**Background**

Police and army search teams must inspect, move and disrupt suspect packages while everyone stays at a safe distance. They need a tracked bomb disposal robot with an arm, a gripper and cameras, driven by radio or cable. Sixty will be built a year.

**Goals**

- Lift 10 kg at full reach and 30 kg with the arm drawn in, over the front. No load may tip the robot.
- Reach 700 mm ahead of the tracks, and 1.7 m high.
- Grip packages up to 180 mm wide.
- Drive at 5 km/h on the level, climb a 30° ramp, and get home if a track comes off.
- View the work from a main camera at least 650 mm above the ground, which comes down for transport.
- Change the energy supply by hand, without tools.

**Constraints**

- Overall width 620 mm, for doors and aisles. Length over the running gear at most 1,050 mm. Ground clearance at least 75 mm.
- Mass 90 kg. Electrical system 24 V.
- On a stop command or loss of power, vehicle and arm must hold where they are, also on the ramp.
- It carries the customer's disruptor, whose foot sits on a 13 mm post and an 8 mm pin, 30.4 mm apart, and whose bracket has a 22 mm peg. Firing must need two separate releases.
- Use in rain and mud, from −20 to +50 °C.
- The maker is a small special-vehicle firm with sheet metal, welding, machining, printing and assembly. Its suppliers offer castings, mouldings, gears, heat treatment, coatings, harnesses and electronics.

**Design reasoning**

**What 620 mm leaves for the hull**

The width comes first. The robot must also drive home without a track, and that decides the running gear. A toothed sprocket with plain idlers is lighter, but one thrown track strands it. I choose three driven pneumatic wheels a side, with a rubber track stretched over them. Steel guides 96 mm wide keep the track on the tyres. Each track can wander by the 3 mm beside its tyre walls. With the tracks' centre 257 mm from the middle the width is therefore 2 × (257 + 48 + 3) = 616 mm at most, with 4 mm to spare for the tolerance of the bent guides; at 262 mm it would be 626 mm. The hull gets 360 mm.

One 500 W motor a side turns the middle axle through a 25:1 worm reducer, and chains take the drive to the front and rear axles. At 3,200 rpm the axle turns at 128 rpm, which is 6 km/h on a 125 mm tyre radius. I reckon with 97 kg. On a 30° ramp that pulls 97 × 9.81 × 0.5 = 476 N, or 31 N m a side at the track's cord, 129 mm from the axle, before rolling drag. The drive gives 1.5 × 25 × 0.75 = 28 N m as a steady rating and 57 N m for short climbs. The ramp is therefore a short-time duty. If one chain ever carries all 57 N m, its pull is 57 / 0.0304 = 1,900 N, against the 8,900 N that breaks 06B-1 chain. Spring-applied brakes on the motors hold the robot when power goes: 2 × 25 = 50 N m a side.

**An arm that is long only when it works**

Reaching 700 mm ahead of the tracks puts the fingertips almost 1.5 m from a shoulder at the back of the deck. With a fixed boom, lowered for transit, the elbow would stand about 200 mm ahead of the tracks. A telescope solves this: 664 mm from shoulder to elbow, plus 450 mm of stroke. Forearm and claw add 492 mm, so the arm reaches 1,606 mm.

The worst shoulder load is 30 kg with a level boom, drawn in: 30 × 9.81 × 1.156 = 340 N m, plus about 90 for the arm itself. Full reach with 10 kg asks about 295. A worm drive for 430 N m would need some two and a half times the torque of the elbow's, on top of a narrow turret. I use two bought electric struts instead. At level boom their lever is 98 mm, so 2 × 2,500 × 0.098 = 490 N m. They hold on their screws without power. Their 150 mm stroke swings the boom from level to upright, where the lever is still 60 mm.

The boom is cold-drawn 6061 box tube, 70 × 60 × 5 outside and 50 × 40 × 4 inside, with acetal guides between. At full stroke 145 mm of the inner tube stays in the guides. With 10 kg at the tips the guides press with about 1,400 and 1,600 N. At a friction of 0.2 that costs 600 N, and the 16 × 4 screw pushes with 1,000 N.

At the elbow, 30 kg at the fingertips asks 30 × 9.81 × 0.49 = 144 N m, and the forearm about 7 more. A planetary motor and brake would do, but a worm needs no brake: its lead angle is 4.8°. The motor's 20 N m passes gears of 46 and 34 teeth and a 29:1 worm set: 20 × 34/46 × 29 × 0.4 = 170 N m. The forearm sits on the right end of the elbow shaft, so that it can fold beside the boom. The disruptor mount takes the left end and aims with the forearm.

The waist turns on a crossed-roller bearing. A self-locking worm gearmotor drives it through 18 and 90 teeth: 15 × 5 × 0.95 = 71 N m. With 30 kg out in front, that slews the arm on a side slope of about 10°, no more. A rear beam and a rib under the deck carry the arm's moment to the hull's sides.

**A grip that stays parallel**

Swinging jaws squeeze a box out at wide openings. Each finger therefore has a stay beside it, which keeps its tip parallel, and the pads open to 220 mm. One screw pulls a slider, and links swing both fingers. At 1,500 N on the slider the pads press with about 145 N when nearly shut. With a friction of 0.5 that pinches some 15 kg. A 30 kg load must hang from a handle or lie in the fingers; is that enough for the buyer?

**Sixty a year**

At this number tools for castings don't pay. The hull is laser-cut and folded 5052 sheet, welded: a 4 mm pan between 8 mm sides. The arm's blocks and housings are milled or turned from 6061, palm and fingers from 7075, so each needs to be reachable from few sides, with inside corners that an end mill can leave. Axles and elbow shaft are 42CrMo4; the small gears are case-hardened. Only the tracks and grip pads are moulded, the tracks round an aramid cord ply and threaded inserts for the guides. Motors, struts, the worm set, bearings, chains and connectors are bought.

**Power, wires and the firing line**

Two 12 V, 14 Ah batteries ride in a front drawer with a blind-mate plug. Two toggle latches open it, and a finger on the spring catch lets the whole drawer out, so a charged drawer goes in without tools. The stop button opens the contactor. The brakes then fall in, and worms and screws hold the arm.

Six cables rise through a 30 mm bore in the waist, with a loop below that takes the twist. The arm's three run along the boom and through a drag chain to the elbow. One of these is the firing pair, which shares no cable or plug with other circuits. A relay and a keyed switch each open both of its cores.

**Putting it together**

The hull gets its axles from the sides, and chains, drives and electronics through its open top. Arm, mast and deck are built as one unit, which meets the hull's wiring at one plug inside and the stop button's plug at the rear, and is screwed down on a gasket. For service it lifts off and lays open chains, drives and boards. The drawer follows, then the tracks with their soft tyres, which are inflated last to tension them.

**Check against the brief**

- 10 kg at full reach, over the front: met on drive torque, 490 against 295 N m at the shoulder.
- 30 kg drawn in: to be tested. With no disruptor fitted, both struts together give 490 against 430 N m, and the elbow 170 against 151. But the forearm hangs 93 mm to one side, and the right strut stays within its 2,500 N only while it takes less than 57% of the load. Its share must be worked out before release; if higher, stronger struts are needed.
- No tipping: to be tested. Square to the side the robot would tip at an estimated 20 kg drawn in. Load cells under the struts let the controller stop at 80% of tipping, which allows about 15 kg there and 6.5 kg at full reach. Over the front, 30 kg needs the robot's centre of mass 158 mm behind the front axle so as not to tip, and about 200 mm to stay within the 80%; where it lies must be worked out.
- Reach: met, 817 mm ahead of the tracks and 1.95 m high.
- Grip width: met, 220 mm.
- 5 km/h: met, 6. The 30° ramp: torque is met for short climbs; how long the motors stand them must be worked out. The tyres drive the track by friction alone, so grip in mud is to be tested.
- Getting home without a track: met, all six wheels are driven.
- Camera height: met, 732 mm at the lens. The mast folds down by hand.
- Change of supply without tools: met, by latches and catch.
- Width: met, 616 mm with both tracks at their outermost and 610 mm with them centred. Length: met, 918 mm over the cleats. Clearance: met, 85 mm under the lowest screw head.
- Mass: missed. I estimate 97 kg against 90. Lithium iron phosphate batteries would save some 4 kg, but can't be charged in frost. Will the buyer take 97 kg, or 93 with them? The model still has the lead-acid ones.
- 24 V: met, 2 × 12 V.
- Radio or cable: a data radio and a tether socket are fitted; range is to be tested.
- Holding without power: met at rest by worms, screws and brakes, but across the 30° ramp only with a limit on the load. There 30 kg would put some 200 N m on the waist, whose drive is good for 100 at most, and a stopped arm could swing its load downhill. The controller, which knows load and slope, therefore stops any move of arm, waist or wheels that would put more than 70 N m on the waist; with 30 kg the robot can't turn across the ramp. Will the buyer accept this, or must the waist's drive grow? Whether the elbow's worm or the telescope's screw creeps under shaking is to be tested; if one does, it needs a brake.
- Disruptor interface: met, post and pin 30.4 mm apart and a 22 mm socket. Its recoil must be asked of the buyer, worked out for the elbow and tested. Two firing releases: met, arming key and relay.
- Rain, mud and temperature: gaskets, O-rings and lip seals are in place; to be tested. At +50 °C the hull's air reaches some 64 °C; its units' ratings, and the batteries' at −20 °C, must be checked.

Some corners of the arm's travel are blocked in the controller. Past 160° of elbow the claw would meet the right strut unless the telescope is run out first. With the boom in its lowest 4° and the telescope less than 200 mm out, the elbow box can meet the front lamp or a track. In its last 7° upright, with the waist well to the right, the drag chain can meet the camera head. If one finger jams alone near full opening, its steep link bends the slider: 1,500 N of thrust puts some 167 N m on the 16 mm stem, or 450 MPa, too much for phosphor bronze. Beyond 180 mm of opening, and after each start until the jaws' place is found, the controller holds the jaw motor to a third of that thrust, or 150 MPa. Just under 180 mm, 1,500 N still makes 200, and the drive's peak of 2,000 N some 270; the bronze must be chosen for that, and the slider tested.

design.py (build123d, millimetres) builds the pieces and their assembly, and ends with product, the parts list, where each made piece names the folder of its shop programs. Its other words: bodies: what moves as one, the first standing still; joins: how the copies of a body hold; joints: a tree, each at 0 in the pose drawn; stops: copies that meet at the end of a range; loops: pins that close a linkage; couples: gears, screws, belts and cables; rolls: how it runs on the floor; cables: drawn only; order: each copy with the way it comes from, and how far; show: about six seconds of the product at work; along: threaded on before the wire is fixed; yearly: how many are made in a year; spec: the ratings, loads, sizes and flows of such a product; drives: what moves each axis; tools: tool points with their payload. Part 1 of 7:

FILE: design.py
"""Six-wheeled, tracked bomb disposal robot with a telescopic arm, a parallel claw and a camera mast."""

from dataclasses import dataclass
from functools import cache
from math import acos, asin, atan, atan2, cos, degrees, hypot, pi, radians, sin, sqrt, tan

from build123d import *


# ---------------------------------------------------------------- pose
WAIST_ANGLE = 8  # to the left
BOOM_ANGLE = 37  # above level
ELBOW_ANGLE = 45  # down from the boom's line
ROLL_ANGLE = -7
FINGER_ANGLE = 7.5  # inward from the wrist's axis
PAN_ANGLE = -10

# ---------------------------------------------------------------- hull; the front is -x
HULL_X, HULL_Y = 380, 180  # half length, half width
HULL_BOTTOM, HULL_TOP = 90, 223
PAN_T, PAN_BEND, SIDE_T, DECK_T = 4, 8, 8, 5
GASKET_T, GASKET_GAP, LEDGE_W, LEDGE_T = 3, 2, 10, 3  # EPDM sponge, squeezed by a third
LEDGE_PLAY = 1.5  # along the hull, for the scatter of the pan's two bends
FLOOR_Z = HULL_BOTTOM + PAN_T
UNDER_DECK = HULL_TOP + GASKET_GAP
DECK_Z = UNDER_DECK + DECK_T
DECK_X, DECK_Y = (-386, 430), 183
SIDE_Y = HULL_Y - SIDE_T / 2
PANEL_D, PANEL_Z = 16, 160  # M16x1.5 fittings in the rear wall
STOP_Y, SWITCH_Y, TETHER_Y, REAR_LAMP_Y, VENT_Y = 110, 55, 0, -60, -125
STOP_AT, TOW_Z, TOW_D = (406, STOP_Y), 126, 10  # stop button on top of the deck, towing eye in the rear wall
BEAM_T, BEAM_H, BEAM_Y, RIB_X = 12, 32, 157, 70  # two cross members take the arm's moment to the hull's sides
BEAM_X, BEAM_Z = HULL_X - PAN_T - BEAM_T / 2, UNDER_DECK - BEAM_H
DECK_SOCKET_Y, DECK_SOCKET, RIB_WAY = -95, (30, 70, 27), (-20, 208)
RELAY_Y, FIRING_RELAY, ARMING_AT = 95, (30, 50, 26), (335, 125)

# battery drawer
MOUTH_Y, MOUTH_Z = 112, (108, 218)
FRONT_T = 4
FRONT_X = -HULL_X - GASKET_GAP - FRONT_T
FRONT_Y, FRONT_Z = 176, (102, UNDER_DECK - 0.5)
DRAWER_T, DRAWER_Y, DRAWER_Z, DRAWER_END = 3, 105, (109, 200), -220
BATTERY = (151, 98, 95)  # 12 V 14 Ah block
TERMINAL, TERMINAL_AT, TERMINAL_DEPTH = (12, 1.5), [(59.5, y) for y in (-25, 25)], 9  # brass pads with M5 threads
LUG_W, LUG_T, LUG_D, LUG_BARREL, LUG_TURN, BOOT_WALL = 10, 2, 7, (11, 22), 40, 1.2  # for 10 mm2; the outer two are turned inward
BATTERY_PAD = (40, 20, 4)
BATTERY_X, BATTERY_Z = FRONT_X + FRONT_T + BATTERY_PAD[2] + BATTERY[0] / 2, DRAWER_Z[0] + DRAWER_T
STRAP_T, STRAP_W = 2, 30
RUNNER, RUNNER_X, RUNNER_Y, RUNNER_LIP, DRAWER_PLAY = (140, 36), -296, 101, 26, 0.4
DRAWER_RAIL, DRAWER_RAIL_X, DRAWER_RAIL_Z = (5, 6), (-372, -234), 123
CATCH_T, CATCH_W, CATCH_Z, CATCH_X, CATCH_STEP = 0.5, 12, 178, -352, -262  # the drawer stops 114 out
PLUG_Z, PACK_FUSE_Z, PACK_FUSE_T = 140, 172, 24
HANDLE_Y, HANDLE_T, HANDLE_D, HANDLE_AT = 70, 10, 18, (-415, 158)
LATCH_Y, LATCH_PIVOT, LATCH_HOOK = 142, (-17, -35), (3, 12)  # the loop leans 23 degrees, so that it draws the drawer in

# deck fittings
RAIL, RAIL_SLOT, RAIL_LIP = 30, 8.2, 2.2  # 30 x 30 profile, slot 8
RAIL_X, RAIL_Y, CROSS_RAIL_X = (-322, 190), 155, -250
RAIL_Z = DECK_Z + RAIL / 2
CORNER, CORNER_T, CORNER_HOLE = 40, 4, 24
HATCH_X, HATCH_Y, HATCH_T, BAY_T = (-231, -19), 137, 3, 2
HATCH_Z = DECK_Z + RAIL + HATCH_T
BAY_POSTS = [(x, y) for x in (-215, -35) for y in (-122, 122)]
BAY_WAY, BAY_WAY_D, BAY_LANES = (-60, 0), 20, [(0, -4, 4), (0, 4, 4), (-6, 0, 3)]  # x, y and diameter of each cable in the hole
DATA_RADIO, VIDEO_RADIO, RADIO = (-150, 65), (-160, -65), (90, 70, 22)
WHIP_AT, STUB_AT = (-105, -100), (-36, 100)
LAMP_X, LAMP_Z, LAMP_Y, LAMP_TOP, LAMP_DEPTH = -269, 287, 23, 312, 23
EYE_X, EYE_Y, EYE_LEAN, EYE_D, EYE_WAY = -314, 20, 24, 16, -304
EYE_UP, EYE_AIM = 33, 10  # the lens lies high in the leaning face, and looks 10 degrees down, over the deck's edge at 27
MAST_GLANDS, GLAND_BORES = [(350, -122), (328, -140)], (4, 3)  # one for each cable

# electronics
TRAY_X, TRAY_Y, TRAY_T, TRAY_BUFFER = (66, 362), 122, 3, (15, 10, 4, 10, 4.5)  # buffer: diameter, height, thread, length of its stud, depth of its insert
TRAY_Z = FLOOR_Z + TRAY_BUFFER[1] + TRAY_T
TRAY_MOUNTS = [(x, y) for x in (76, 353) for y in (-113, 113)]
CONTROLLER_AT, PLC_AT, CONVERTER_AT, CONTACTOR_AT, FUSE_AT = (112, -58), (112, 55), (195, 60), (265, 60), (322, 60)
FOOT_PITCH = 36  # screws under each bought box
BOARD, BOARD_T, BOARD_LIFT = (64, 100), 1.6, 6
BOARD_HOLES = [(x, y) for x in (-27.5, 27.5) for y in (-45.5, 45.5)]
SUPPLY_TERMINAL, BUS_TERMINAL, SENSOR_TERMINAL, CHANNELS = (8, 43), (-12, 43), (-27, -26), [(26, y) for y in (-31.5, -10.5, 10.5, 31.5)]
BOARD_AT = [(x, -52) for x in (192, 260, 328)]

# ---------------------------------------------------------------- running gear; along an axle, 0 is the hull's outer face
AXLE_PITCH, AXLE_Z, AXLE_D = 314, 145, 20  # just under the 33 pitches that a chain of 86 links spans
TYRE_R, TYRE_W, TYRE_MID, TREAD_BLOCKS = 125, 85, 77, 26  # 3.00-4; each track can wander 3 outward, within the width of 620
RIM_D, BEAD_D, RIM_HALF, RIM_LIP, HUB_FACE, WHEEL_HEX = 128, 101.6, 38, 6, 98, 19  # 4 inch bead seat; the hub sits on a hexagon
SPOKES, WINDOW_R, RIM_BOLTS_R, BEAD_GRIP = 3, 46, 17.5, 0.3
WHEEL_TURNS = (0, 1, 4, 0, 2, 4)  # sprocket teeth by which each wheel stands turned
HOUSING_PILOT, HOUSING_FLANGE, HOUSING_BOLTS_R = 50, 8, 33
HOUSING_RING, HOUSING_GROOVE = (47, 1.5), (47.7, 2.1)  # O-ring on the pilot, squeezed by 23%; diameter and width of its groove
AXLE_BEARINGS, AXLE_SEAL = (-SIDE_T, 38), 50.5
CHAIN_PITCH, SPROCKET_TEETH, ROLLER_D, CHAIN_H = 9.525, 20, 6.35, 8.2  # ISO 606, 06B-1
SPROCKET_R = CHAIN_PITCH / 2 / sin(pi / SPROCKET_TEETH)
SPROCKET_L, SPROCKET_ROW = 36, 9
SPROCKET_MID = -SIDE_T - SPROCKET_L / 2
AXLE_END, DRIVE_END = -SIDE_T - SPROCKET_L, -130
REDUCER_Y, REDUCER_CENTRES, REDUCER_RATIO, REDUCER_FLANGE, REDUCER_HALF = 91, 40, 25, -62, 50
DRIVE_MOTOR_D, DRIVE_MOTOR_L, DRIVE_FLANGE_T, DRIVE_CLIP = 74, 146, 8, (12, 23, 1.3)  # clip DIN 6799: groove, outside, thickness
TORQUE_ARM_T, TORQUE_ARM_W, TORQUE_ARM_X, TORQUE_BUFFER = 5, 60, -108, (40, 15, 8, 17, 7)
TENSIONER_D, TENSIONER_L, TENSIONER_THROW, TENSIONER_X = 40, 35, 10, 235  # half a turn presses the chain down by 20 and takes up 3.4
SLEEVE_D, SLEEVE_BORE, SLEEVE_L, SLEEVE_KNURL, SLEEVE_GRIP = 14, 8.5, 35.5, (5, 30), 0.2  # the tensioner's knurled sleeve is tight in its acetal and stands proud of it
TENSIONER_Z = AXLE_Z + SPROCKET_R + CHAIN_H / 2 + TENSIONER_D / 2 - TENSIONER_THROW
BELT_T, BELT_W, CLEATS, CLEAT_H, CLEAT_ROOT, CLEAT_TOP, CLEAT_L = 5, 86, 36, 15, 36, 16, 62
FIRST_CLEAT = 15  # behind the front axle
GUIDE_T, GUIDE_W, GUIDE_SPAN, GUIDE_H, GUIDE_BEND, GUIDE_SCREW = 2.5, 25, 96, 62, 3, 28
PLY_T, PLY_W, PLY_AT, INSERT_AF, INSERT_FLANGE, INSERT_L = 0.8, 80, 3.4, 8, 14, 10.5

# ---------------------------------------------------------------- waist; in the turret's frame x is forward and y left
WAIST_X, DISC_D, DISC_Z = 268, 210, (241, 248)
WAIST_PLATE_T, NOSE_X, NOSE_R = 10, 150, 45
PLATE_RING, PLATE_GROOVE, PLATE_RING_IN = 2, (2.7, 1.5), 4.5  # O-ring's cord under the plate, outside all its holes, squeezed by 25%; width and depth of its groove
SLEW_BORE, SLEW_D, SLEW_T, SLEW_INNER_R, SLEW_OUTER_R = 80, 150, 16, 49, 68
SLEW_Z = DECK_Z - SLEW_T
WAIST_HUB, WAIST_SEAL_D, WAIST_BORE = 110, 120, 30
WAIST_LANES = {"left strut": (3, 9, 5), "right strut": (3.5, -1, 5), "telescope": (-6, 7.5, 6), "arm power": (-9, -2.5, 7), "arm signals": (-2.5, -9, 7), "firing": (5, -9, 4)}  # x, y and diameter of each cable in the bore
WAIST_MODULE, WAIST_TEETH, WAIST_PINION_TEETH, WAIST_GEAR_Z = 2, 90, 18, (199, 211)
PINION_X = WAIST_X - WAIST_MODULE * (WAIST_TEETH + WAIST_PINION_TEETH) / 2
HANGER_Z, HANGER_T, HANGER_LEGS, HANGER_PILOT = 191, 6, [(162, -38), (162, 38), (122, 0)], 10
SLEW_DOWEL, CHEEK_DOWEL, CHEEK_DOWEL_X = (5, 16), (6, 12), 35
SLEW_DOWEL_IN, SLEW_DOWEL_ROOM, SLEW_SLOT_L, SLEW_DOWEL_ANGLE = 11, 6, 10, 22.5  # depth in the bearing's ring and in the plate; the second dowel stands in a radial slot
CHEEK_Y, CHEEK_T, CHEEK_R = 44, 12, 26
SHOULDER, SHOULDER_PIN, SHOULDER_BUSH = (-62, 347), 20, 24
STRUT_FOOT = (14, 268)  # for a catalogue strut of 150 stroke that closes to 263
STRUT_Y, STRUT_PIN, STRUT_EYE, STRUT_PIN_END = 72, 12, 18, 112
CELL_D, CELL_BODY, CELL_STUD = 22, (10, 16), (12, 1.25, 12)  # each strut stands on a rod-end load cell; its stud is M12x1.25

# ---------------------------------------------------------------- boom; x runs from the shoulder to the elbow
BOOM_L, BOOM_W, BOOM_H, BOOM_WALL, BOOM_MID, BOOM_X = 664, 70, 60, 5, -12, (-36, 562)
BOOM_TOP, BOOM_BOTTOM = BOOM_MID + BOOM_H / 2, BOOM_MID - BOOM_H / 2
STRUT_ARM, STRUT_PAD, STROKE = 327, (80, 52, 6), 450
INNER_W, INNER_H, INNER_WALL, INNER_R, INNER_X = 50, 40, 4, 4, (-23, 572)  # 145 of it stay in the guides at full stroke
SPIGOT_PLAY, TUBE_PLAY = 0.2, 0.4  # booms and forearm are cold-drawn tube, within 0.15 across
ROOT_X, ROOT_TOP, GEAR_COVER_T = (-44, -25), 68, 17
GUIDE_L, GUIDE_RELIEF, NUT_D, NUT_L, SCREW_D, SCREW_LEAD = 28, 1, 26, 30, 16, 4  # Tr16x4
NUT_X, STOP_SCREW_D = INNER_X[0] + 12, 6
FRONT_GUIDE_X, BOOM_STOP_X = INNER_X[1] - GUIDE_L, INNER_X[0] + GUIDE_L + STROKE + STOP_SCREW_D / 2
STOP_PLATE_X, STOP_PLATE_T = (448, 556), 3
BOOM_GEAR_TEETH, BOOM_GEAR_T = 50, 8
BOOM_MOTOR_Z = BOOM_MID + BOOM_GEAR_TEETH
HOOD_T, HOOD_END = 2, 100
DRAG_W, DRAG_H, DRAG_PITCH, DRAG_R, DRAG_LOOP, DRAG_FIXED = 28, 15, 20, 34, 150, 470

# ---------------------------------------------------------------- elbow; the boom's axes, from the elbow shaft
BOX_X, BOX_Y, BOX_Z, BOX_WALL, BOX_BACK, BOX_SIDE, BOX_EDGE = (-84, 86), 56, (-69, 41), 4, 14, 6, 1.5
BOX_CORNER, BOX_R = 14, 5
ELBOW_SHAFT, ELBOW_END, ELBOW_BEARING_Y = 25, 22, 41
WORM_MODULE, WORM_D, WHEEL_TEETH, WHEEL_W, WORM_Y, WHEEL_ADDENDUM = 2.25, 27, 29, 22, -14, 1.3
WORM_LEAD = pi * WORM_MODULE
WORM_ANGLE = degrees(atan(WORM_MODULE / WORM_D))
WORM_Z = -(WORM_D + WORM_MODULE * WHEEL_TEETH) / 2 - 0.2  # 0.2 for backlash
WORM_HALF, WORM_END_D, CARRIER_X, CARRIER_SHOULDER, CARRIER_HALF, CARRIER_Y = 18, 12, (-36, 54), 4, 18.5, -48
CARRIER_DOWEL, CARRIER_DOWEL_AT = (6, 20), [(x, WORM_Z) for x in (-28, 44)]
PINION_TEETH, PINION_T, MOTOR_PLATE_T, MOTOR_SHAFT = 32, 10, 4, 8  # module 1, in elbow and wrist
WORM_GEAR_TEETH, ELBOW_GEAR_TEETH, ELBOW_MOTOR_D, ELBOW_MOTOR_SHAFT, ELBOW_MOTOR_BOLTS, ELBOW_MOTOR_Z = 34, 46, 42, 12, 35, -39.5
ELBOW_MOTOR_Y = WORM_Y + sqrt(((WORM_GEAR_TEETH + ELBOW_GEAR_TEETH) / 2) ** 2 - (ELBOW_MOTOR_Z - WORM_Z) ** 2)
WORM_SHIM, ELBOW_SHIM = (22, 32, 1), (25, 35, 1)  # each pack is made up to measure: the worm keeps 0.02 of end float, the elbow shaft 0.1
END_SENSOR, VENT_SCREW, GREASE_PLUG, WORM_PLUG = (40, -5), (1, -35), (62, -43), (4, WORM_Z)
PARTITION_Y, PARTITION_T, PARTITION_GAP, PARTITION_SEAL = 0, 4, 0.3, 37  # with the worm plate it walls the greased gears off from motor, sensors and leads
PARTITION_POSTS, ENCODER_T, ENCODER_RING = [(-55, 22), (-55, -50), (44, 24)], 6, 34
POWER_PLUG, SIGNAL_PLUG, PLUG_ON, CAMERA_SOCKET, FIRING_SOCKET = (-10, 13), (16, 13), (42, 13), (28, 32), (-53, 45)
POWER_AIM, SIGNAL_AIM, PLUG_REACH = 200, 225, 24  # the plugs point at their lanes in the drag chain
ELBOW_FOLD, ELBOW_COLLAR, MAGNET, MAGNET_Y = 180, 30, (5, 3), 28
MOUNT, MOUNT_Y, MOUNT_TURN, MOUNT_BOLTS_R = (90, 75, 31), 81, 13.5, 31
MOUNT_STUD, MOUNT_PIN = (14, 0), (28, 27)

# ---------------------------------------------------------------- forearm and claw; x from the elbow shaft
FORE_Y, FORE_W, FORE_H, FORE_WALL, FORE_X, FORE_END = -93, 66, 76, 3, (-40, 184), 210
WRIST_Z, WRIST_BACK, CLAW_EYE_X = -15, 172, 135
WRIST_GEAR_X = WRIST_BACK - 12
ROLL_MOTOR_Z = WRIST_Z + PINION_TEETH
PALM_X, PALM_W, PIVOT_X, PIVOT_Z, STAY_GAP = 219, 30, 276, 60, 18
FINGER_L, FINGER_W, FINGER_BOW, FINGER_PIN, FINGER_LEVER, JOINT_PLAY = 137, 16, 6, 6, (8, -25), 0.2
TIP_W, TIP_FACE, PAD_T = 36, [(14, -5.5), (38, -2), (80, -6)], 4
LINK_L, LINK_T, LINK_PIN, SLIDER_PIN_Z, SLIDER_D, SLIDER_L = 32, 3, 5, 11, 16, 76
JAW_SCREW, JAW_LEAD, JAW_OPENING, STOP_PIN_X, STOP_PIN_D = 8, 1.5, 220, 215, 4  # Tr8x1.5

# ---------------------------------------------------------------- mast
MAST_AT, MAST_PIVOT_Z, MAST_R, MAST_W, KNUCKLE_W, MAST_FOLD = (372, -164), 314, 24, 52, 26, 90
MAST_STOP_R, MAST_STOP_D, MAST_WASHER_T, MAST_BOLT_SINK = 17, 6, 0.6, 3
LOCK_PIN, LOCK_THREAD, LOCK_STROKE = 4, (8, 1), 7.5
DISC_SPRING, FOOT_EDGE = (10.2, 28, 1.7), 2
BRACE, BRACE_Z, BRACE_L = 14, 272, 92
POLE_D, POLE_WALL, POLE_Z = 20, 2.5, (306, 606)  # bonded 41 deep in the knuckle and 26 in the pan post, and pegged in both
COLLAR_W, COLLAR_Z, REAR_EYE_LEAN, POST_Z = 28, (347, 359), 18, 580
NECK, NECK_Z, YOKE_X, YOKE_Y, YOKE_Z, ARM_Y, ARM_TOP = 45, 610, 24, (-40, 51), (629, 665), 25, 750
YOKE_WALL, YOKE_COVER_T, YOKE_CHEEK_T, TILT_Z, HEAD_SHAFT, HEAD_BORE = 3, 2, 10, 732, 8, 5
ARM_R, LENS_STOP = 4, 26
ARM_WAY_D, ARM_WAY_Z, ARM_WAY_Y = 12, YOKE_Z[1] - 10, (ARM_Y - 10, ARM_Y + YOKE_WALL)  # the cables' way into the arm
CAMERA_Y, CAMERA_W, CAMERA_H, CAMERA_WALL, CAMERA_R, CAMERA_X, BEZEL_L, BACK_L = -7, 58, 56, 5, 12, (-52, 38), 20, 6

# ---------------------------------------------------------------- standard sizes
PITCH = {3: 0.5, 4: 0.7, 5: 0.8, 6: 1, 8: 1.25, 10: 1.5, 12: 1.75}  # ISO 261
CLEAR = {3: 3.4, 4: 4.5, 5: 5.5, 6: 6.6, 8: 9, 10: 11, 12: 12.5}
CAP_HEAD = {3: 5.5, 4: 7, 5: 8.5, 6: 10, 8: 13, 10: 16}
KEYS = {8: (2, 1.2, 1), 9: (3, 1.8, 1.4), 10: (3, 1.8, 1.4), 12: (4, 2.5, 1.8), 20: (6, 3.5, 2.8), 22: (6, 3.5, 2.8), 25: (8, 4, 3.3)}  # DIN 6885: width, depth in shaft, in hub
BEARINGS = {"7001": (12, 17.1, 28, 8), "7201": (12, 18.3, 32, 10), "6004": (20, 27, 42, 12), "6805": (25, 28.8, 37, 7), "6905": (25, 30, 42, 9)}  # bore, inner ring, outside, width
CAP, SUNK, BUTTON, GRUB = "ISO4762", "ISO10642", "ISO7380", "ISO4026"
LEAD_IN, SLIP, DOWEL_PLAY = 0.5, 0.03, 0.02
SEAT_GRIP, JOURNAL_GRIP = 0.02, 0.01  # ISO 286: bearings sit in N7 seats, on k5 journals
CUT = Mode.SUBTRACT
UP, DOWN, PLUS_X, MINUS_X, PLUS_Y, MINUS_Y = (0, 0, 1), (0, 0, -1), (1, 0, 0), (-1, 0, 0), (0, 1, 0), (0, -1, 0)
BOTH = (1, -1)


# ================================================================ ways of drawing
def facing(point, way, across=None):
    """A place whose z axis points along way."""
    return Plane(origin=point, x_dir=across or (PLUS_Y if way[0] else PLUS_X), z_dir=way).location


def level(z):
    return Plane.XY.offset(z)


def across_x(x):
    """Sketch plane with y and z as its axes; it extrudes toward +x."""
    return Plane.YZ.offset(x)


def across_y(y):
    """Sketch plane with x and z as its axes; it extrudes toward -y."""
    return Plane.XZ.offset(-y)


def polar(radius, angle, centre=(0, 0)):
    return (centre[0] + radius * cos(radians(angle)), centre[1] + radius * sin(radians(angle)))


def ring_of(radius, count, first=0, centre=(0, 0)):
    return [polar(radius, first + 360 * k / count, centre) for k in range(count)]


def about(half, middle=0):
    return (middle - half, middle + half)


def outline(corners):
    """A face from corners (x, y) or (x, y, radius)."""
    points, edges, ends = [Vector(c[0], c[1]) for c in corners], [], []
    for k, corner in enumerate(corners):
        here = points[k]
        back, on = (points[k - 1] - here).normalized(), (points[(k + 1) % len(points)] - here).normalized()
        radius, half = (corner[2] if len(corner) > 2 else 0), radians(back.get_angle(on)) / 2
        ends.append((here + back * (radius / tan(half)), here + on * (radius / tan(half))))
        if radius:
            edges.append(Edge.make_three_point_arc(ends[k][0], here + (back + on).normalized() * (radius / sin(half) - radius), ends[k][1]))
    edges += [Edge.make_line(a[1], b[0]) for a, b in zip(ends, ends[1:] + ends[:1]) if (a[1] - b[0]).length > 1e-6]
    face = Face(Wire(edges))
    return face if face.normal_at().Z > 0 else -face


def panel(x, y, radius=0):
    """A rectangle between two pairs of limits."""
    return outline([(x[0], y[0], radius), (x[1], y[0], radius), (x[1], y[1], radius), (x[0], y[1], radius)])


def eased(face, radius):
    """The face with its sharp inside corners rounded, for an end mill."""
    inside = lambda corner: sum(face.is_inside(Vector(corner) + Vector(*polar(0.2, a))) for a in range(1, 360, 6)) > 31
    return face.fillet_2d(radius, [corner for corner in face.vertices() if inside(corner)])


def channel(span, base, tip, t, bend):
    """Section of a bent U: span is outside, base the outer face of its web, tip the end of its legs."""
    inner = base + (t if tip > base else -t)
    return outline([(span[0], tip), (span[0], base, bend + t), (span[1], base, bend + t), (span[1], tip), (span[1] - t, tip), (span[1] - t, inner, bend), (span[0] + t, inner, bend), (span[0] + t, tip)])


def bent_strip(corners, t, bend):
    """Section of a bent strip that lies to the left of a line of corners."""
    points = [Vector(*corner) for corner in corners]
    left = [Vector(a.Y - b.Y, b.X - a.X).normalized() for a, b in zip(points, points[1:])]
    near, far = [], []
    for point, before, after in zip(points, left[:1] + left, left + left[-1:]):
        side, other = before.cross(after).Z, point + (before + after) * (t / (1 + before.dot(after)))
        near.append((point.X, point.Y, (bend + t * (side > 0)) * bool(side)))
        far.append((other.X, other.Y, (bend + t * (side < 0)) * bool(side)))
    return outline(near + far[::-1])


def prism(plane, face, length, mode=Mode.ADD):
    extrude(plane * face, amount=length, dir=plane.z_dir, mode=mode)


def block(x, y, z, mode=Mode.ADD):
    with Locations((x[0], y[0], z[0])):
        Box(x[1] - x[0], y[1] - y[0], z[1] - z[0], align=Align.MIN, mode=mode)


def rod(places, d, z, mode=Mode.ADD):
    """Cylinders between two heights of each place."""
    with Locations(*[at * Pos(0, 0, z[0]) for at in places]):
        Cylinder(d / 2, z[1] - z[0], align=(Align.CENTER, Align.CENTER, Align.MIN), mode=mode)


def spun(corners):
    """The solid that corners (radius, z) sweep about z."""
    return Solid.revolve(Plane.XZ * outline(corners), 360, Axis.Z)


def cut(places, tool):
    add([at * tool for at in places], mode=CUT)


def drill(places, d, depth):
    rod(places, d, (-depth, 0), CUT)


def drill_point(places, d, depth):
    """The cone that a twist drill leaves at the end of a blind hole."""
    cut(places, spun([(0, -depth), (d / 2, -depth), (0, -depth - d / 2 / tan(radians(59)))]))


def seat(places, d, depth):
    """A reamed or bored hole with a lead-in."""
    cut(places, spun([(0, 0), (d / 2 + LEAD_IN, 0), (d / 2, -LEAD_IN), (d / 2, -depth), (0, -depth)]))


def bearing_seat(places, size, depth=None):
    *_, outside, width = BEARINGS[size]
    seat(places, outside - SEAT_GRIP, depth or width)


def journal(size):
    return BEARINGS[size][0] + JOURNAL_GRIP


def thread(places, d, depth, pitch=None):
    """A tapped hole; the tap drill runs on for three pitches."""
    pitch = pitch or PITCH[d]
    core, floor = round(d - pitch, 1) / 2, -depth - 3 * pitch
    cut(places, spun([(0, 0), (d / 2, 0), (d / 2, -depth), (core, -depth), (core, floor), (0, floor)]))


def keyseat(shaft, middle, length):
    """A round-ended keyseat on the +x side of a shaft along z."""
    width, deep, _ = KEYS[shaft]
    prism(Plane(origin=(shaft / 2 - deep, 0, middle), x_dir=UP, z_dir=PLUS_X), panel(about(length / 2), about(width / 2), width / 2), width, CUT)


def keyway(shaft, z, at=Location()):
    """A broached keyway on the +x side of a bore."""
    width, _, deep = KEYS[shaft]
    prism(Plane(at * Pos(0, 0, z[0])), panel((0, shaft / 2 + deep), about(width / 2)), z[1] - z[0], CUT)


def involute_wheel(module, teeth, backlash, addendum):
    """Face of a 20 degree spur gear with a tooth on +x."""
    pitch_r = module * teeth / 2
    base, tip, root = pitch_r * cos(radians(20)), pitch_r + addendum * module, pitch_r - 1.25 * module
    involute = lambda r: tan(acos(min(base / r, 1))) - acos(min(base / r, 1))
    half = lambda r: degrees((pi * module / 2 - backlash) / (2 * pitch_r) + involute(pitch_r) - involute(r))
    low, step, edges = max(base, root), 360 / teeth, []
    for k in range(teeth):
        for side in BOTH:
            edges.append(Edge.make_three_point_arc(*[polar(r, k * step + side * half(r)) for r in (low, (low + tip) / 2, tip)]))
            if low > root:
                edges.append(Edge.make_line(*[polar(r, k * step + side * half(low)) for r in (root, low)]))
        edges.append(Edge.make_three_point_arc(*[polar(tip, k * step + side * half(tip)) for side in (-1, 0, 1)]))
        edges.append(Edge.make_three_point_arc(*[polar(root, k * step + a) for a in (half(low), step / 2, step - half(low))]))
    return Face(Wire(edges))


def cut_teeth(module, teeth, z, helix=0, addendum=1):
    """Takes the tooth gaps out of a blank; a helical wheel has its tooth on +x at mid face."""
    gaps = Face(Wire.make_circle(module * (teeth / 2 + 2))) - involute_wheel(module, teeth, backlash_of(module), addendum)
    twist = degrees((z[1] - z[0]) * tan(radians(helix)) / (module * teeth / 2))
    if helix:
        add(Solid.extrude_linear_with_rotation(Pos(0, 0, z[0]) * Rot(0, 0, -twist / 2) * gaps.face(), (0, 0, 0), (0, 0, z[1] - z[0]), twist), mode=CUT)
    else:
        prism(level(z[0]), gaps.face(), z[1] - z[0], CUT)


def backlash_of(module):
    return 0.08 * module


@dataclass
class Round:
    """A turned shape along z from start: lengths (diameter, up to z), or (diameter, second diameter, up to z) for a cone."""

    start: float
    outside: list
    inside: list = ()
    edge: float = LEAD_IN

    def contour(self, lengths, sign):
        """Corners (radius, z), with a chamfer on each edge that stands out."""
        z, raw = self.start, []
        for *sizes, to in lengths:
            raw += [(sizes[0] / 2, z), (sizes[-1] / 2, to)]
            z = to
        raw = [p for k, p in enumerate(raw) if k == 0 or p != raw[k - 1]]
        path, points = [(raw[0][0] - sign * 9, raw[0][1]), *raw, (raw[-1][0] - sign * 9, raw[-1][1])], []
        grooves = [z for a, b, c, d in zip(raw, raw[1:], raw[2:], raw[3:]) if a[0] > b[0] == c[0] < d[0] and c[1] - b[1] <= 3 for z in (b[1], c[1])]
        for back, (r, z), on in zip(path, path[1:], path[2:]):
            flank, face = (on, back) if back[1] == z else (back, on)
            square = face[1] == z and flank[0] == r and z not in grooves
            if self.edge and r and square and sign * (r - face[0]) > 1.5 * self.edge and abs(flank[1] - z) > 2.2 * self.edge:
                pair = [(r - sign * self.edge, z), (r, z + (self.edge if flank[1] > z else -self.edge))]
                points += pair if flank is on else pair[::-1]
            else:
                points.append((r, z))
        return points

    @property
    def end(self):
        return self.outside[-1][-1]

    def section(self):
        return self.contour(self.outside, 1) + self.contour(self.inside or [(0, self.end)], -1)[::-1]


def turn(shape):
    revolve(Plane.XZ * outline(shape.section()), Axis.Z)


@dataclass
class Screws:
    """Screws of one size: their places (z out of the face under the head) in each of the frames that has them."""

    name: str
    kind: str
    d: float
    length: float
    places: list
    frames: tuple = (Location(),)

    def clear(self, depth, head_room=0, at=Location()):
        """Clearance holes, with their countersinks, or counterbores head_room deep."""
        hole, head = CLEAR[self.d] / 2, 1.12 * self.d
        mouth = [(0, 0), (head, 0), (hole, hole - head)] if self.kind == SUNK else [(0, 0), (hole, 0)]
        if head_room:
            bore = (CAP_HEAD[self.d] + 1) / 2
            mouth = [(0, head_room), (bore, head_room), (bore, 0), (hole, 0)]
        cut([at.inverse() * place for place in self.places], spun(mouth + [(hole, -depth), (0, -depth)]))

    def tap(self, at=Location()):
        thread([at.inverse() * place for place in self.places], self.d, self.length + max(1, round(1.55 * PITCH[self.d], 1)))

    def fitted(self):
        screw = make_screw(self.kind, self.d, self.length)
        return [frame * place * screw for frame in self.frames for place in self.places]


def downward(points, z):
    """Places of screws that go down from height z."""
    return [facing((x, y, z), UP) for x, y in points]


def upward(points, z):
    return [facing((x, y, z), DOWN) for x, y in points]


def from_side(points, y, way=None):
    """Places on a face across y; points are (x, z)."""
    return [facing((x, y, z), way or (PLUS_Y if y > 0 else MINUS_Y)) for x, z in points]


def from_both_sides(points, y):
    return from_side(points, y) + from_side(points, -y)


def from_end(points, x, way):
    """Places on a face across x; points are (y, z)."""
    return [facing((x, y, z), way) for y, z in points]


def grid(first, second):
    return [(a, b) for a in first for b in second]


ORIGIN = [Location()]


# ================================================================ frames of the links
def strut_length(boom_angle):
    top = polar(STRUT_ARM, boom_angle, SHOULDER)
    return hypot(top[0] - STRUT_FOOT[0], top[1] - STRUT_FOOT[1])


def lever_pin(finger_angle):
    """Where a finger's lever holds its links, as (x, z) of the claw."""
    return polar(hypot(*FINGER_LEVER), degrees(atan2(FINGER_LEVER[1], FINGER_LEVER[0])) - finger_angle, (PIVOT_X, PIVOT_Z))


def slider_x(finger_angle):
    x, z = lever_pin(finger_angle)
    return x - sqrt(LINK_L**2 - (z - SLIDER_PIN_Z) ** 2)


def finger_angle_at(opening):
    return degrees(asin((PIVOT_Z + TIP_FACE[-1][1] - PAD_T - opening / 2) / FINGER_L))


def track_place(run):
    """The place on a track's inner face, run mm behind the top of the front tyre: x along the track, z outward."""
    straight, bend = 2 * AXLE_PITCH, pi * TYRE_R
    half, run = divmod(run, straight + bend)
    swung = degrees(max(run - straight, 0) / TYRE_R)
    return Rot(0, 180 * half, 0) * Pos(min(run, straight) - AXLE_PITCH, 0, 0) * Rot(0, swung, 0) * Pos(0, 0, TYRE_R)


SIDES = (-1, 1)  # left, right
AXLES = [facing((x, side * HULL_Y, AXLE_Z), (0, side, 0), UP) for side in SIDES for x in (-AXLE_PITCH, 0, AXLE_PITCH)]
WHEELS = [axle * Rot(0, 0, turned * 360 / SPROCKET_TEETH) for axle, turned in zip(AXLES, WHEEL_TURNS)]
END_WHEELS, MIDDLE_WHEELS = [WHEELS[k] for k in (0, 2, 3, 5)], [WHEELS[k] for k in (1, 4)]
REDUCERS = [Pos(0, side * REDUCER_Y, AXLE_Z) for side in SIDES]
DRIVE_MOTORS = [at * facing((REDUCER_FLANGE, 0, REDUCER_CENTRES), PLUS_X) for at in REDUCERS]
TENSIONERS = [facing((x, side * (HULL_Y - SIDE_T), TENSIONER_Z), (0, -side, 0), UP) for side in SIDES for x in about(TENSIONER_X)]
TRACKS = [Pos(0, side * (HULL_Y + TYRE_MID), AXLE_Z) for side in SIDES]
CLEAT_PLACES = [track_place(FIRST_CLEAT + k * (4 * AXLE_PITCH + 2 * pi * TYRE_R) / CLEATS) for k in range(CLEATS)]
GUIDES = [track * place for track in TRACKS for place in CLEAT_PLACES[::2]]
INSERT_AT = [place * Pos(0, y, GUIDE_T) for place in CLEAT_PLACES[::2] for y in about(GUIDE_SCREW)]

TURRET = Pos(WAIST_X, 0, 0) * Rot(0, 0, 180 + WAIST_ANGLE)
WAIST_PINION = Pos(PINION_X, 0, HANGER_Z) * Rot(0, 0, 180 / WAIST_PINION_TEETH)
CHEEKS = [TURRET * Pos(0, side * CHEEK_Y, 0) for side in BOTH]
BOOM = TURRET * Pos(SHOULDER[0], 0, SHOULDER[1]) * Rot(0, -BOOM_ANGLE, 0)
STRUT_L, STRUT_RANGE = strut_length(BOOM_ANGLE), (strut_length(0), strut_length(90))
STRUT_SLOPE = degrees(asin((polar(STRUT_ARM, BOOM_ANGLE, SHOULDER)[1] - STRUT_FOOT[1]) / STRUT_L))
STRUTS = [TURRET * Pos(STRUT_FOOT[0], side * STRUT_Y, STRUT_FOOT[1]) * Rot(0, -STRUT_SLOPE, 0) for side in BOTH]
STRUT_AXLE = TURRET * facing((STRUT_FOOT[0], 0, STRUT_FOOT[1]), PLUS_Y)
SHOULDER_ENDS = [facing((0, 0, 0), (0, side, 0)) for side in BOTH]
STRUT_ENDS = [facing((STRUT_ARM, 0, 0), (0, side, 0), (-side, 0, 0)) for side in BOTH]
LEAD_SCREW = facing((0, 0, BOOM_MID), PLUS_X, UP)
BOOM_MOTOR = facing((BOOM_X[0], 0, BOOM_MOTOR_Z), MINUS_X, DOWN)
BOOM_MOTOR_GEAR = BOOM_MOTOR * Rot(0, 0, 180 / BOOM_GEAR_TEETH)

ELBOW = BOOM * Pos(BOOM_L, 0, 0)
ELBOW_AXLE = facing((0, 0, 0), PLUS_Y, UP)
WORM = facing((0, WORM_Y, WORM_Z), PLUS_X, UP)
ELBOW_MOTOR = facing((CARRIER_X[1], ELBOW_MOTOR_Y, ELBOW_MOTOR_Z), PLUS_X, UP)
MESH_BEARING = degrees(atan2(WORM_Y - ELBOW_MOTOR_Y, ELBOW_MOTOR_Z - WORM_Z))
ELBOW_PINION = ELBOW_MOTOR * Rot(0, 0, MESH_BEARING + 180 + (MESH_BEARING * WORM_GEAR_TEETH - 180) / ELBOW_GEAR_TEETH)
MOUNT_AT = ELBOW_AXLE * Rot(0, 0, 90 - MOUNT_TURN)
FOREARM = ELBOW * Pos(0, FORE_Y, 0) * Rot(0, ELBOW_ANGLE, 0)
FORE_BORE = Rot(0, -ELBOW_ANGLE, 0) * ELBOW_AXLE
ROLL_MOTOR = facing((WRIST_GEAR_X - MOTOR_PLATE_T - 1, 0, ROLL_MOTOR_Z), PLUS_X, DOWN)
ROLL_PINION = ROLL_MOTOR * Rot(0, 0, 180 / PINION_TEETH - ROLL_ANGLE)
HAND = FOREARM * Pos(0, 0, WRIST_Z) * Rot(ROLL_ANGLE, 0, 0)
SPINDLE = facing((0, 0, 0), PLUS_X, UP)
JAWS = [HAND, HAND * Rot(180, 0, 0)]  # upper, lower
SLIDER_X = slider_x(FINGER_ANGLE)
JAW_RANGE = (slider_x(finger_angle_at(0)) - SLIDER_X, slider_x(finger_angle_at(JAW_OPENING)) - SLIDER_X)
FINGER = Pos(PIVOT_X, 0, PIVOT_Z) * Rot(0, FINGER_ANGLE, 0)
STAY = Pos(0, 0, STAY_GAP) * FINGER
TIP = FINGER * Pos(FINGER_L, 0, 0) * Rot(0, -FINGER_ANGLE, 0)
LINK = Pos(SLIDER_X, 0, SLIDER_PIN_Z) * Rot(0, -degrees(asin((lever_pin(FINGER_ANGLE)[1] - SLIDER_PIN_Z) / LINK_L)), 0)

MAST = Pos(*MAST_AT, 0)
MAST_PIVOT = facing((0, 0, MAST_PIVOT_Z), MINUS_Y)
MAST_LOCK = facing((MAST_STOP_R, MAST_W / 2, MAST_PIVOT_Z), PLUS_Y)
REAR_EYE = Pos(POLE_D / 2 + 6, 0, COLLAR_Z[1]) * Rot(0, REAR_EYE_LEAN, 0)
YOKE = MAST * Rot(0, 0, 180 + PAN_ANGLE)
PAN_MOTOR = facing((0, 0, YOKE_Z[0] + YOKE_WALL), DOWN, MINUS_Y)
TILT_MOTOR = facing((0, ARM_Y + YOKE_WALL, TILT_Z), MINUS_Y, DOWN)
CAMERA = YOKE * Pos(0, CAMERA_Y, TILT_Z)

LONG_RAILS = [Pos(0, side * RAIL_Y, RAIL_Z) for side in SIDES]
CROSS_RAIL = Pos(CROSS_RAIL_X, 0, RAIL_Z)
CORNERS = [Pos(CROSS_RAIL_X - RAIL / 2, side * (RAIL_Y - RAIL / 2), RAIL_Z) * Rot(0, 0, 90 if side < 0 else 180) for side in SIDES]
HANDLES = [Pos(0, side * HANDLE_Y, 0) for side in SIDES]
LATCHES = [Pos(FRONT_X, side * LATCH_Y, DECK_Z) for side in SIDES]
RUNNERS = [Pos(RUNNER_X, side * RUNNER_Y, FLOOR_Z) * Rot(0, 0, 180 * (side < 0)) for side in SIDES]
BATTERIES = [Pos(BATTERY_X, side * BATTERY[1] / 2, BATTERY_Z) for side in SIDES]
LUGS = [at * Pos(x, y, BATTERY[2] + TERMINAL[1]) * Rot(0, 0, -side * LUG_TURN * (side * y > 0)) for side, at in zip(SIDES, BATTERIES) for x, y in TERMINAL_AT]
BOARDS = [Pos(x, y, TRAY_Z + BOARD_LIFT) for x, y in BOARD_AT]
FRONT_EYE = Pos(EYE_X, 0, DECK_Z) * Rot(0, -EYE_LEAN, 0) * Pos(0, 0, EYE_UP) * Rot(0, EYE_LEAN - EYE_AIM, 0) * facing((0, 0, 0), MINUS_X)
PANEL_AT = from_end([(y, PANEL_Z) for y in (STOP_Y, SWITCH_Y, TETHER_Y, REAR_LAMP_Y, VENT_Y)], HULL_X, PLUS_X)
STOP_BUTTON, ARMING_SWITCH, TOW_EYE = Pos(*STOP_AT, DECK_Z), Pos(*ARMING_AT, DECK_Z), facing((HULL_X, 0, TOW_Z), PLUS_X)
CATCH = Pos(0, -DRAWER_Y, CATCH_Z) * Rot(180, 0, 0)
TORQUE_ARM_Z = FLOOR_Z + TORQUE_BUFFER[1] - AXLE_Z
TORQUE_NUT = Pos(TORQUE_ARM_X, 0, TORQUE_ARM_Z + TORQUE_ARM_T)


# ================================================================ screws
# Every screw, threaded pin and nut goes in with medium threadlocker; where one passes through the hull, that also seals it, under the head too.
def under(*centres):
    """Two screws under each bought box."""
    return [(x, y + offset) for x, y in centres for offset in about(FOOT_PITCH / 2)]


def local(frames, places):
    return [frame * place for frame in frames for place in places]


deck_screws = Screws("Deck screw", SUNK, 4, 16, downward(grid((-360, -240, -120, 0, 50, 90, 180, 260, 335), about(SIDE_Y)), DECK_Z))
beam_screws = Screws("Rear beam screw", SUNK, 6, 20, downward(grid([BEAM_X], (*about(70), *about(120))), DECK_Z))
rib_screws = Screws("Deck rib screw", SUNK, 6, 20, downward(grid([RIB_X], (*about(43), *about(148))), DECK_Z))
deck_socket_screws = Screws("Deck socket screw", BUTTON, 4, 20, from_end(grid(about(FOOT_PITCH / 2, DECK_SOCKET_Y), [BEAM_Z + BEAM_H / 2]), RIB_X - BEAM_T / 2, MINUS_X))
relay_screws = Screws("Relay screw", BUTTON, 4, 20, from_end(grid(about(FOOT_PITCH / 2, RELAY_Y), [BEAM_Z + BEAM_H / 2]), RIB_X - BEAM_T / 2, MINUS_X))
housing_screws = Screws("Housing screw", CAP, 6, 16, downward(ring_of(HOUSING_BOLTS_R, 4, 45), HOUSING_FLANGE), AXLES)
rim_screws = Screws("Rim screw", CAP, 5, 16, upward(ring_of(RIM_BOLTS_R, SPOKES, 60), TYRE_MID - RIM_LIP - 2), WHEELS)
wheel_screws = Screws("Wheel screw", BUTTON, 8, 20, downward([(0, 0)], HUB_FACE + 3), WHEELS)
axle_screws = Screws("Axle screw", BUTTON, 8, 20, upward([(0, 0)], AXLE_END - 3), END_WHEELS)
reducer_screws = Screws("Reducer screw", BUTTON, 6, 12, from_end(grid(about(20), (-18, -7)), -REDUCER_HALF - TORQUE_ARM_T, MINUS_X), REDUCERS)
torque_floor_screws = Screws("Torque buffer screw", BUTTON, 8, 10, upward([(TORQUE_ARM_X, 0)], HULL_BOTTOM - AXLE_Z), REDUCERS)
drive_motor_screws = Screws("Drive motor screw", CAP, 5, 16, upward(grid(about(30), about(30)), -DRIVE_FLANGE_T), DRIVE_MOTORS)
tensioner_screws = Screws("Tensioner screw", CAP, 8, 45, downward([(0, 0)], SLEEVE_L + 1.6), TENSIONERS)
guide_screws = Screws("Guide screw", BUTTON, 5, 10, upward(grid([0], about(GUIDE_SCREW)), 0), GUIDES)

runner_screws = Screws("Runner screw", BUTTON, 5, 16, upward(grid(about(50), [-6]), -PAN_T), RUNNERS)
socket_screws = Screws("Socket screw", SUNK, 4, 12, upward(under((DRAWER_END + 36, 0)), HULL_BOTTOM))
plug_screws = Screws("Plug screw", SUNK, 4, 10, from_end(grid(about(FOOT_PITCH / 2), [PLUG_Z]), DRAWER_END - DRAWER_T, MINUS_X))
pack_fuse_screws = Screws("Pack fuse screw", SUNK, 4, 10, from_end(grid(about(FOOT_PITCH / 2), [PACK_FUSE_Z]), DRAWER_END - DRAWER_T, MINUS_X))
terminal_screws = Screws("Terminal screw", BUTTON, 5, 8, downward([(0, 0)], LUG_T), LUGS)
strap_screws = Screws("Strap screw", BUTTON, 3, 5, from_both_sides(grid(about(8, BATTERY_X), [190]), DRAWER_Y + STRAP_T))
catch_screws = Screws("Catch screw", BUTTON, 3, 4, from_side(grid((CATCH_X + 5, CATCH_X + 16), [0]), CATCH_T), [CATCH])
front_screws = Screws("Front screw", BUTTON, 4, 4, from_end(grid(about(117), [158]), FRONT_X, MINUS_X))  # they blank the holes for a clip-on bracket
handle_screws = Screws("Handle screw", SUNK, 4, 12, from_end(grid([0], (194, 206)), FRONT_X + FRONT_T, PLUS_X), HANDLES)
bar_screws = Screws("Bar screw", BUTTON, 6, 25, from_both_sides([HANDLE_AT], HANDLE_Y + HANDLE_T / 2))
latch_screws = Screws("Latch screw", SUNK, 3, 8, from_end(grid([0], (-65, -40)), FRONT_T, PLUS_X), LATCHES)
keeper_screws = Screws("Keeper screw", BUTTON, 3, 6, downward(grid([27], about(6)), 2), LATCHES)
mount_screws = Screws("Buffer screw", SUNK, 4, 8, upward(TRAY_MOUNTS, HULL_BOTTOM))
box_screws = Screws("Box screw", BUTTON, 4, 8, upward(under(CONTROLLER_AT, PLC_AT, CONVERTER_AT, CONTACTOR_AT, FUSE_AT), TRAY_Z - TRAY_T))
board_screws = Screws("Board screw", BUTTON, 3, 6, downward(BOARD_HOLES, BOARD_T), BOARDS)

rail_screws = Screws("Rail screw", BUTTON, 6, 12, upward(grid((-200, -20, 160), about(RAIL_Y)), UNDER_DECK))
corner_screws = Screws("Corner screw", BUTTON, 6, 12, [facing((CORNER_HOLE, CORNER_T, 0), PLUS_Y, UP), facing((CORNER_T, CORNER_HOLE, 0), PLUS_X, UP)], CORNERS)
bay_screws = Screws("Bay screw", BUTTON, 4, 20, upward(BAY_POSTS, UNDER_DECK))
radio_screws = Screws("Radio screw", SUNK, 4, 12, upward(under(DATA_RADIO, VIDEO_RADIO), UNDER_DECK))
hatch_screws = Screws("Hatch screw", SUNK, 4, 10, downward(BAY_POSTS, HATCH_Z))
lamp_screws = Screws("Lamp screw", CAP, 4, 40, upward(grid([CROSS_RAIL_X], about(15)), UNDER_DECK))
eye_screws = Screws("Front camera screw", BUTTON, 4, 12, upward(grid([EYE_X + 15], about(13)), UNDER_DECK))

waist_plate_screws = Screws("Waist plate screw", BUTTON, 6, 12, upward(ring_of(94, 6, 30, (WAIST_X, 0)), UNDER_DECK))

slew_screws = Screws("Slew screw", SUNK, 6, 20, downward(ring_of(SLEW_OUTER_R, 8, 0, (WAIST_X, 0)), DECK_Z + WAIST_PLATE_T))
waist_gear_screws = Screws("Waist gear screw", CAP, 6, 40, upward(ring_of(SLEW_INNER_R, 6), WAIST_GEAR_Z[0]), [TURRET])
hanger_screws = Screws("Hanger screw", SUNK, 5, 25, downward(HANGER_LEGS, DECK_Z + WAIST_PLATE_T))
waist_motor_screws = Screws("Waist motor screw", SUNK, 5, 16, downward(grid(about(20, PINION_X), about(20)), HANGER_Z + HANGER_T))
cheek_screws = Screws("Cheek screw", SUNK, 6, 20, upward(grid(about(50), [0]), DISC_Z[0]), CHEEKS)
pin_screws = Screws("Shoulder set screw", GRUB, 6, 16, [Pos(SHOULDER[0], 0, SHOULDER[1]) * Rot(0, -45, 0) * Pos(0, 0, CHEEK_R)], CHEEKS)

root_screws = Screws("Root screw", BUTTON, 5, 12, upward(grid([(BOOM_X[0] + ROOT_X[1]) / 2], about(21)), BOOM_BOTTOM), [BOOM])
boom_motor_screws = Screws("Boom motor screw", SUNK, 3, 14, [BOOM_MOTOR * at for at in downward(ring_of(14, 4, 45), BOOM_X[0] - ROOT_X[0])], [BOOM])
screw_end_screws = Screws("Screw gear screw", SUNK, 4, 12, [LEAD_SCREW * at for at in upward([(0, 0)], ROOT_X[0] - BOOM_GEAR_T - 4)], [BOOM])
gear_cover_screws = Screws("Gear cover screw", CAP, 3, 20, from_end(grid(about(30), (BOOM_BOTTOM + 5, ROOT_TOP - 5)), ROOT_X[0] - 13.5, MINUS_X), [BOOM])
hood_screws = Screws("Hood screw", BUTTON, 4, 6, from_both_sides(grid((47, 135), [9]), BOOM_W / 2 + HOOD_T), [BOOM])
front_guide_screws = Screws("Front guide screw", BUTTON, 5, 8, from_both_sides(grid([BOOM_X[1] - 9], about(10, BOOM_MID)), BOOM_W / 2), [BOOM])  # threaded in the boom; the tips peg the guide
boom_stop_screws = Screws("Boom stop screw", BUTTON, STOP_SCREW_D, 12, upward(grid([BOOM_STOP_X], about(14)), BOOM_BOTTOM - STOP_PLATE_T), [BOOM])  # the rear guide meets their tips
stop_plate_screws = Screws("Stop plate screw", BUTTON, 5, 8, upward(grid([FRONT_GUIDE_X - 10], about(14)), BOOM_BOTTOM - STOP_PLATE_T), [BOOM])
rear_guide_screws = Screws("Rear guide screw", SUNK, 5, 14, from_both_sides([(NUT_X + 8, BOOM_MID)], BOOM_W / 2 - BOOM_WALL - TUBE_PLAY / 2 - GUIDE_RELIEF), [BOOM])
nut_screws = Screws("Nut screw", CAP, 4, 20, from_end(grid(about(16), about(11, BOOM_MID)), NUT_X - 8, MINUS_X), [BOOM])
head_screws = Screws("Boom head screw", SUNK, 5, 12, from_both_sides(grid((INNER_X[1] - 38, INNER_X[1] - 14), [BOOM_MID]), INNER_W / 2), [BOOM])
box_back_screws = Screws("Elbow back screw", CAP, 6, 20, from_end(grid(about(43), about(26, BOOM_MID)), INNER_X[1] - BOOM_L, MINUS_X), [ELBOW])
drag_fixed_screws = Screws("Drag chain screw", BUTTON, 4, 6, downward(grid([DRAG_FIXED + 10], about(6)), BOOM_TOP + 2), [BOOM])
CLIP_Y, CLIP_LANES, DRAG_LANES, HARNESS_D, FIRING_D = -19, (-8.5, -15.5, -21), (-7, 0.5, 8), 7, WAIST_LANES["firing"][2]
clip_screws = Screws("Cable clip screw", BUTTON, 4, 6, downward(grid((250, 420), [CLIP_Y]), BOOM_TOP + 1.5), [BOOM])
drag_moving_screws = Screws("Drag chain end screw", BUTTON, 4, 6, downward(grid([BOX_X[0] + 8], about(6)), BOX_Z[1] + 2), [ELBOW])

cover_screws = Screws("Elbow cover screw", SUNK, 4, 16, from_side(grid((BOX_X[0] + 5.6, BOX_X[1] - 5.6), (BOX_Z[0] + 5.6, BOX_Z[1] - 5.6)), -BOX_Y), [ELBOW])
carrier_screws = Screws("Carrier screw", SUNK, 6, 20, from_side(grid((-14, 30), about(8, WORM_Z)), -BOX_Y), [ELBOW])
worm_plate_screws = Screws("Worm plate screw", SUNK, 4, 12, from_end(grid((-36, 0.5), about(13.5, WORM_Z)), CARRIER_X[1] + MOTOR_PLATE_T, PLUS_X), [ELBOW])
elbow_motor_screws = Screws("Elbow motor screw", SUNK, 4, 10, [ELBOW_MOTOR * at for at in downward(ring_of(ELBOW_MOTOR_BOLTS / 2, 4, 45), MOTOR_PLATE_T)], [ELBOW])
worm_end_screws = Screws("Worm gear screw", SUNK, 4, 12, [WORM * at for at in downward([(0, 0)], CARRIER_X[1] + MOTOR_PLATE_T + PINION_T + 4)], [ELBOW])
encoder_screws = Screws("Encoder screw", SUNK, 3, 20, from_side(grid(about(10), [25]), BOX_Y), [ELBOW])
partition_screws = Screws("Partition screw", SUNK, 4, 12, from_side(PARTITION_POSTS, PARTITION_Y + PARTITION_T), [ELBOW])
partition_post_screws = Screws("Partition post screw", SUNK, 4, 16, from_side(PARTITION_POSTS, -BOX_Y), [ELBOW])
firing_socket_screws = Screws("Firing socket screw", BUTTON, 4, 6, downward(grid([BOX_X[0] + 9], about(4.5, FIRING_SOCKET[1])), BOX_Z[1] + 2), [ELBOW])
sensor_screws = Screws("Sensor screw", CAP, 5, 12, from_side([END_SENSOR], BOX_Y), [ELBOW])
vent_screws = Screws("Vent screw", CAP, 5, 6, from_side([VENT_SCREW], BOX_Y), [ELBOW])  # lets the air out while the box is greased
grease_plugs = Screws("Grease plug", GRUB, 8, 6, from_side([GREASE_PLUG], BOX_Y) + from_side([WORM_PLUG], -BOX_Y), [ELBOW])  # over the spur gears, and on the duct to the worm
elbow_end_screws = Screws("Elbow shaft screw", BUTTON, 8, 20, from_side([(0, 0)], MOUNT_Y + 3) + from_side([(0, 0)], FORE_Y - FORE_W / 2 + TUBE_PLAY / 2), [ELBOW])
mount_block_screws = Screws("Mount screw", CAP, 5, 30, downward(ring_of(MOUNT_BOLTS_R, 4), MOUNT_Y + 20), [ELBOW * MOUNT_AT])

fore_root_screws = Screws("Forearm root screw", SUNK, 5, 12, downward(grid([-24], about(18)), FORE_H / 2) + upward(grid([-24], about(18)), -FORE_H / 2), [FOREARM])
wrist_screws = Screws("Wrist block screw", SUNK, 4, 8, from_both_sides(grid([FORE_X[1] - 6.5], (-28, 2, 29)), FORE_W / 2), [FOREARM])
wrist_face_screws = Screws("Wrist face screw", BUTTON, 3, 5, from_end(grid(about(26), about(14, WRIST_Z)), FORE_END, PLUS_X), [FOREARM])  # they blank the holes for clip-on tools
fore_side_screws = Screws("Forearm side screw", BUTTON, 3, 4, from_side([(95, 0)], FORE_W / 2), [FOREARM])  # and so does this one
roll_plate_screws = Screws("Roll bracket screw", CAP, 4, 25, from_end(grid(about(24), [ROLL_MOTOR_Z]), ROLL_MOTOR.position.X, MINUS_X), [FOREARM])
roll_motor_screws = Screws("Roll motor screw", SUNK, 3, 8, [ROLL_MOTOR * at for at in downward(ring_of(13, 4, 45), MOTOR_PLATE_T)], [FOREARM])
claw_eye_screws = Screws("Claw camera screw", CAP, 3, 8, from_side(grid([CLAW_EYE_X], about(17, 12)), -FORE_W / 2 - 5), [FOREARM])
palm_screws = Screws("Palm screw", CAP, 4, 16, from_end(grid(about(9.5), about(13.5)), PALM_X + 9, PLUS_X), [HAND])

foot_screws = Screws("Mast foot screw", CAP, 6, 20, upward([(-15, 15), (16, 15), (16, -11)], UNDER_DECK), [MAST])
brace_screws = Screws("Brace screw", CAP, 5, 60, from_end([(0, BRACE_Z)], MAST_R, PLUS_X), [MAST])
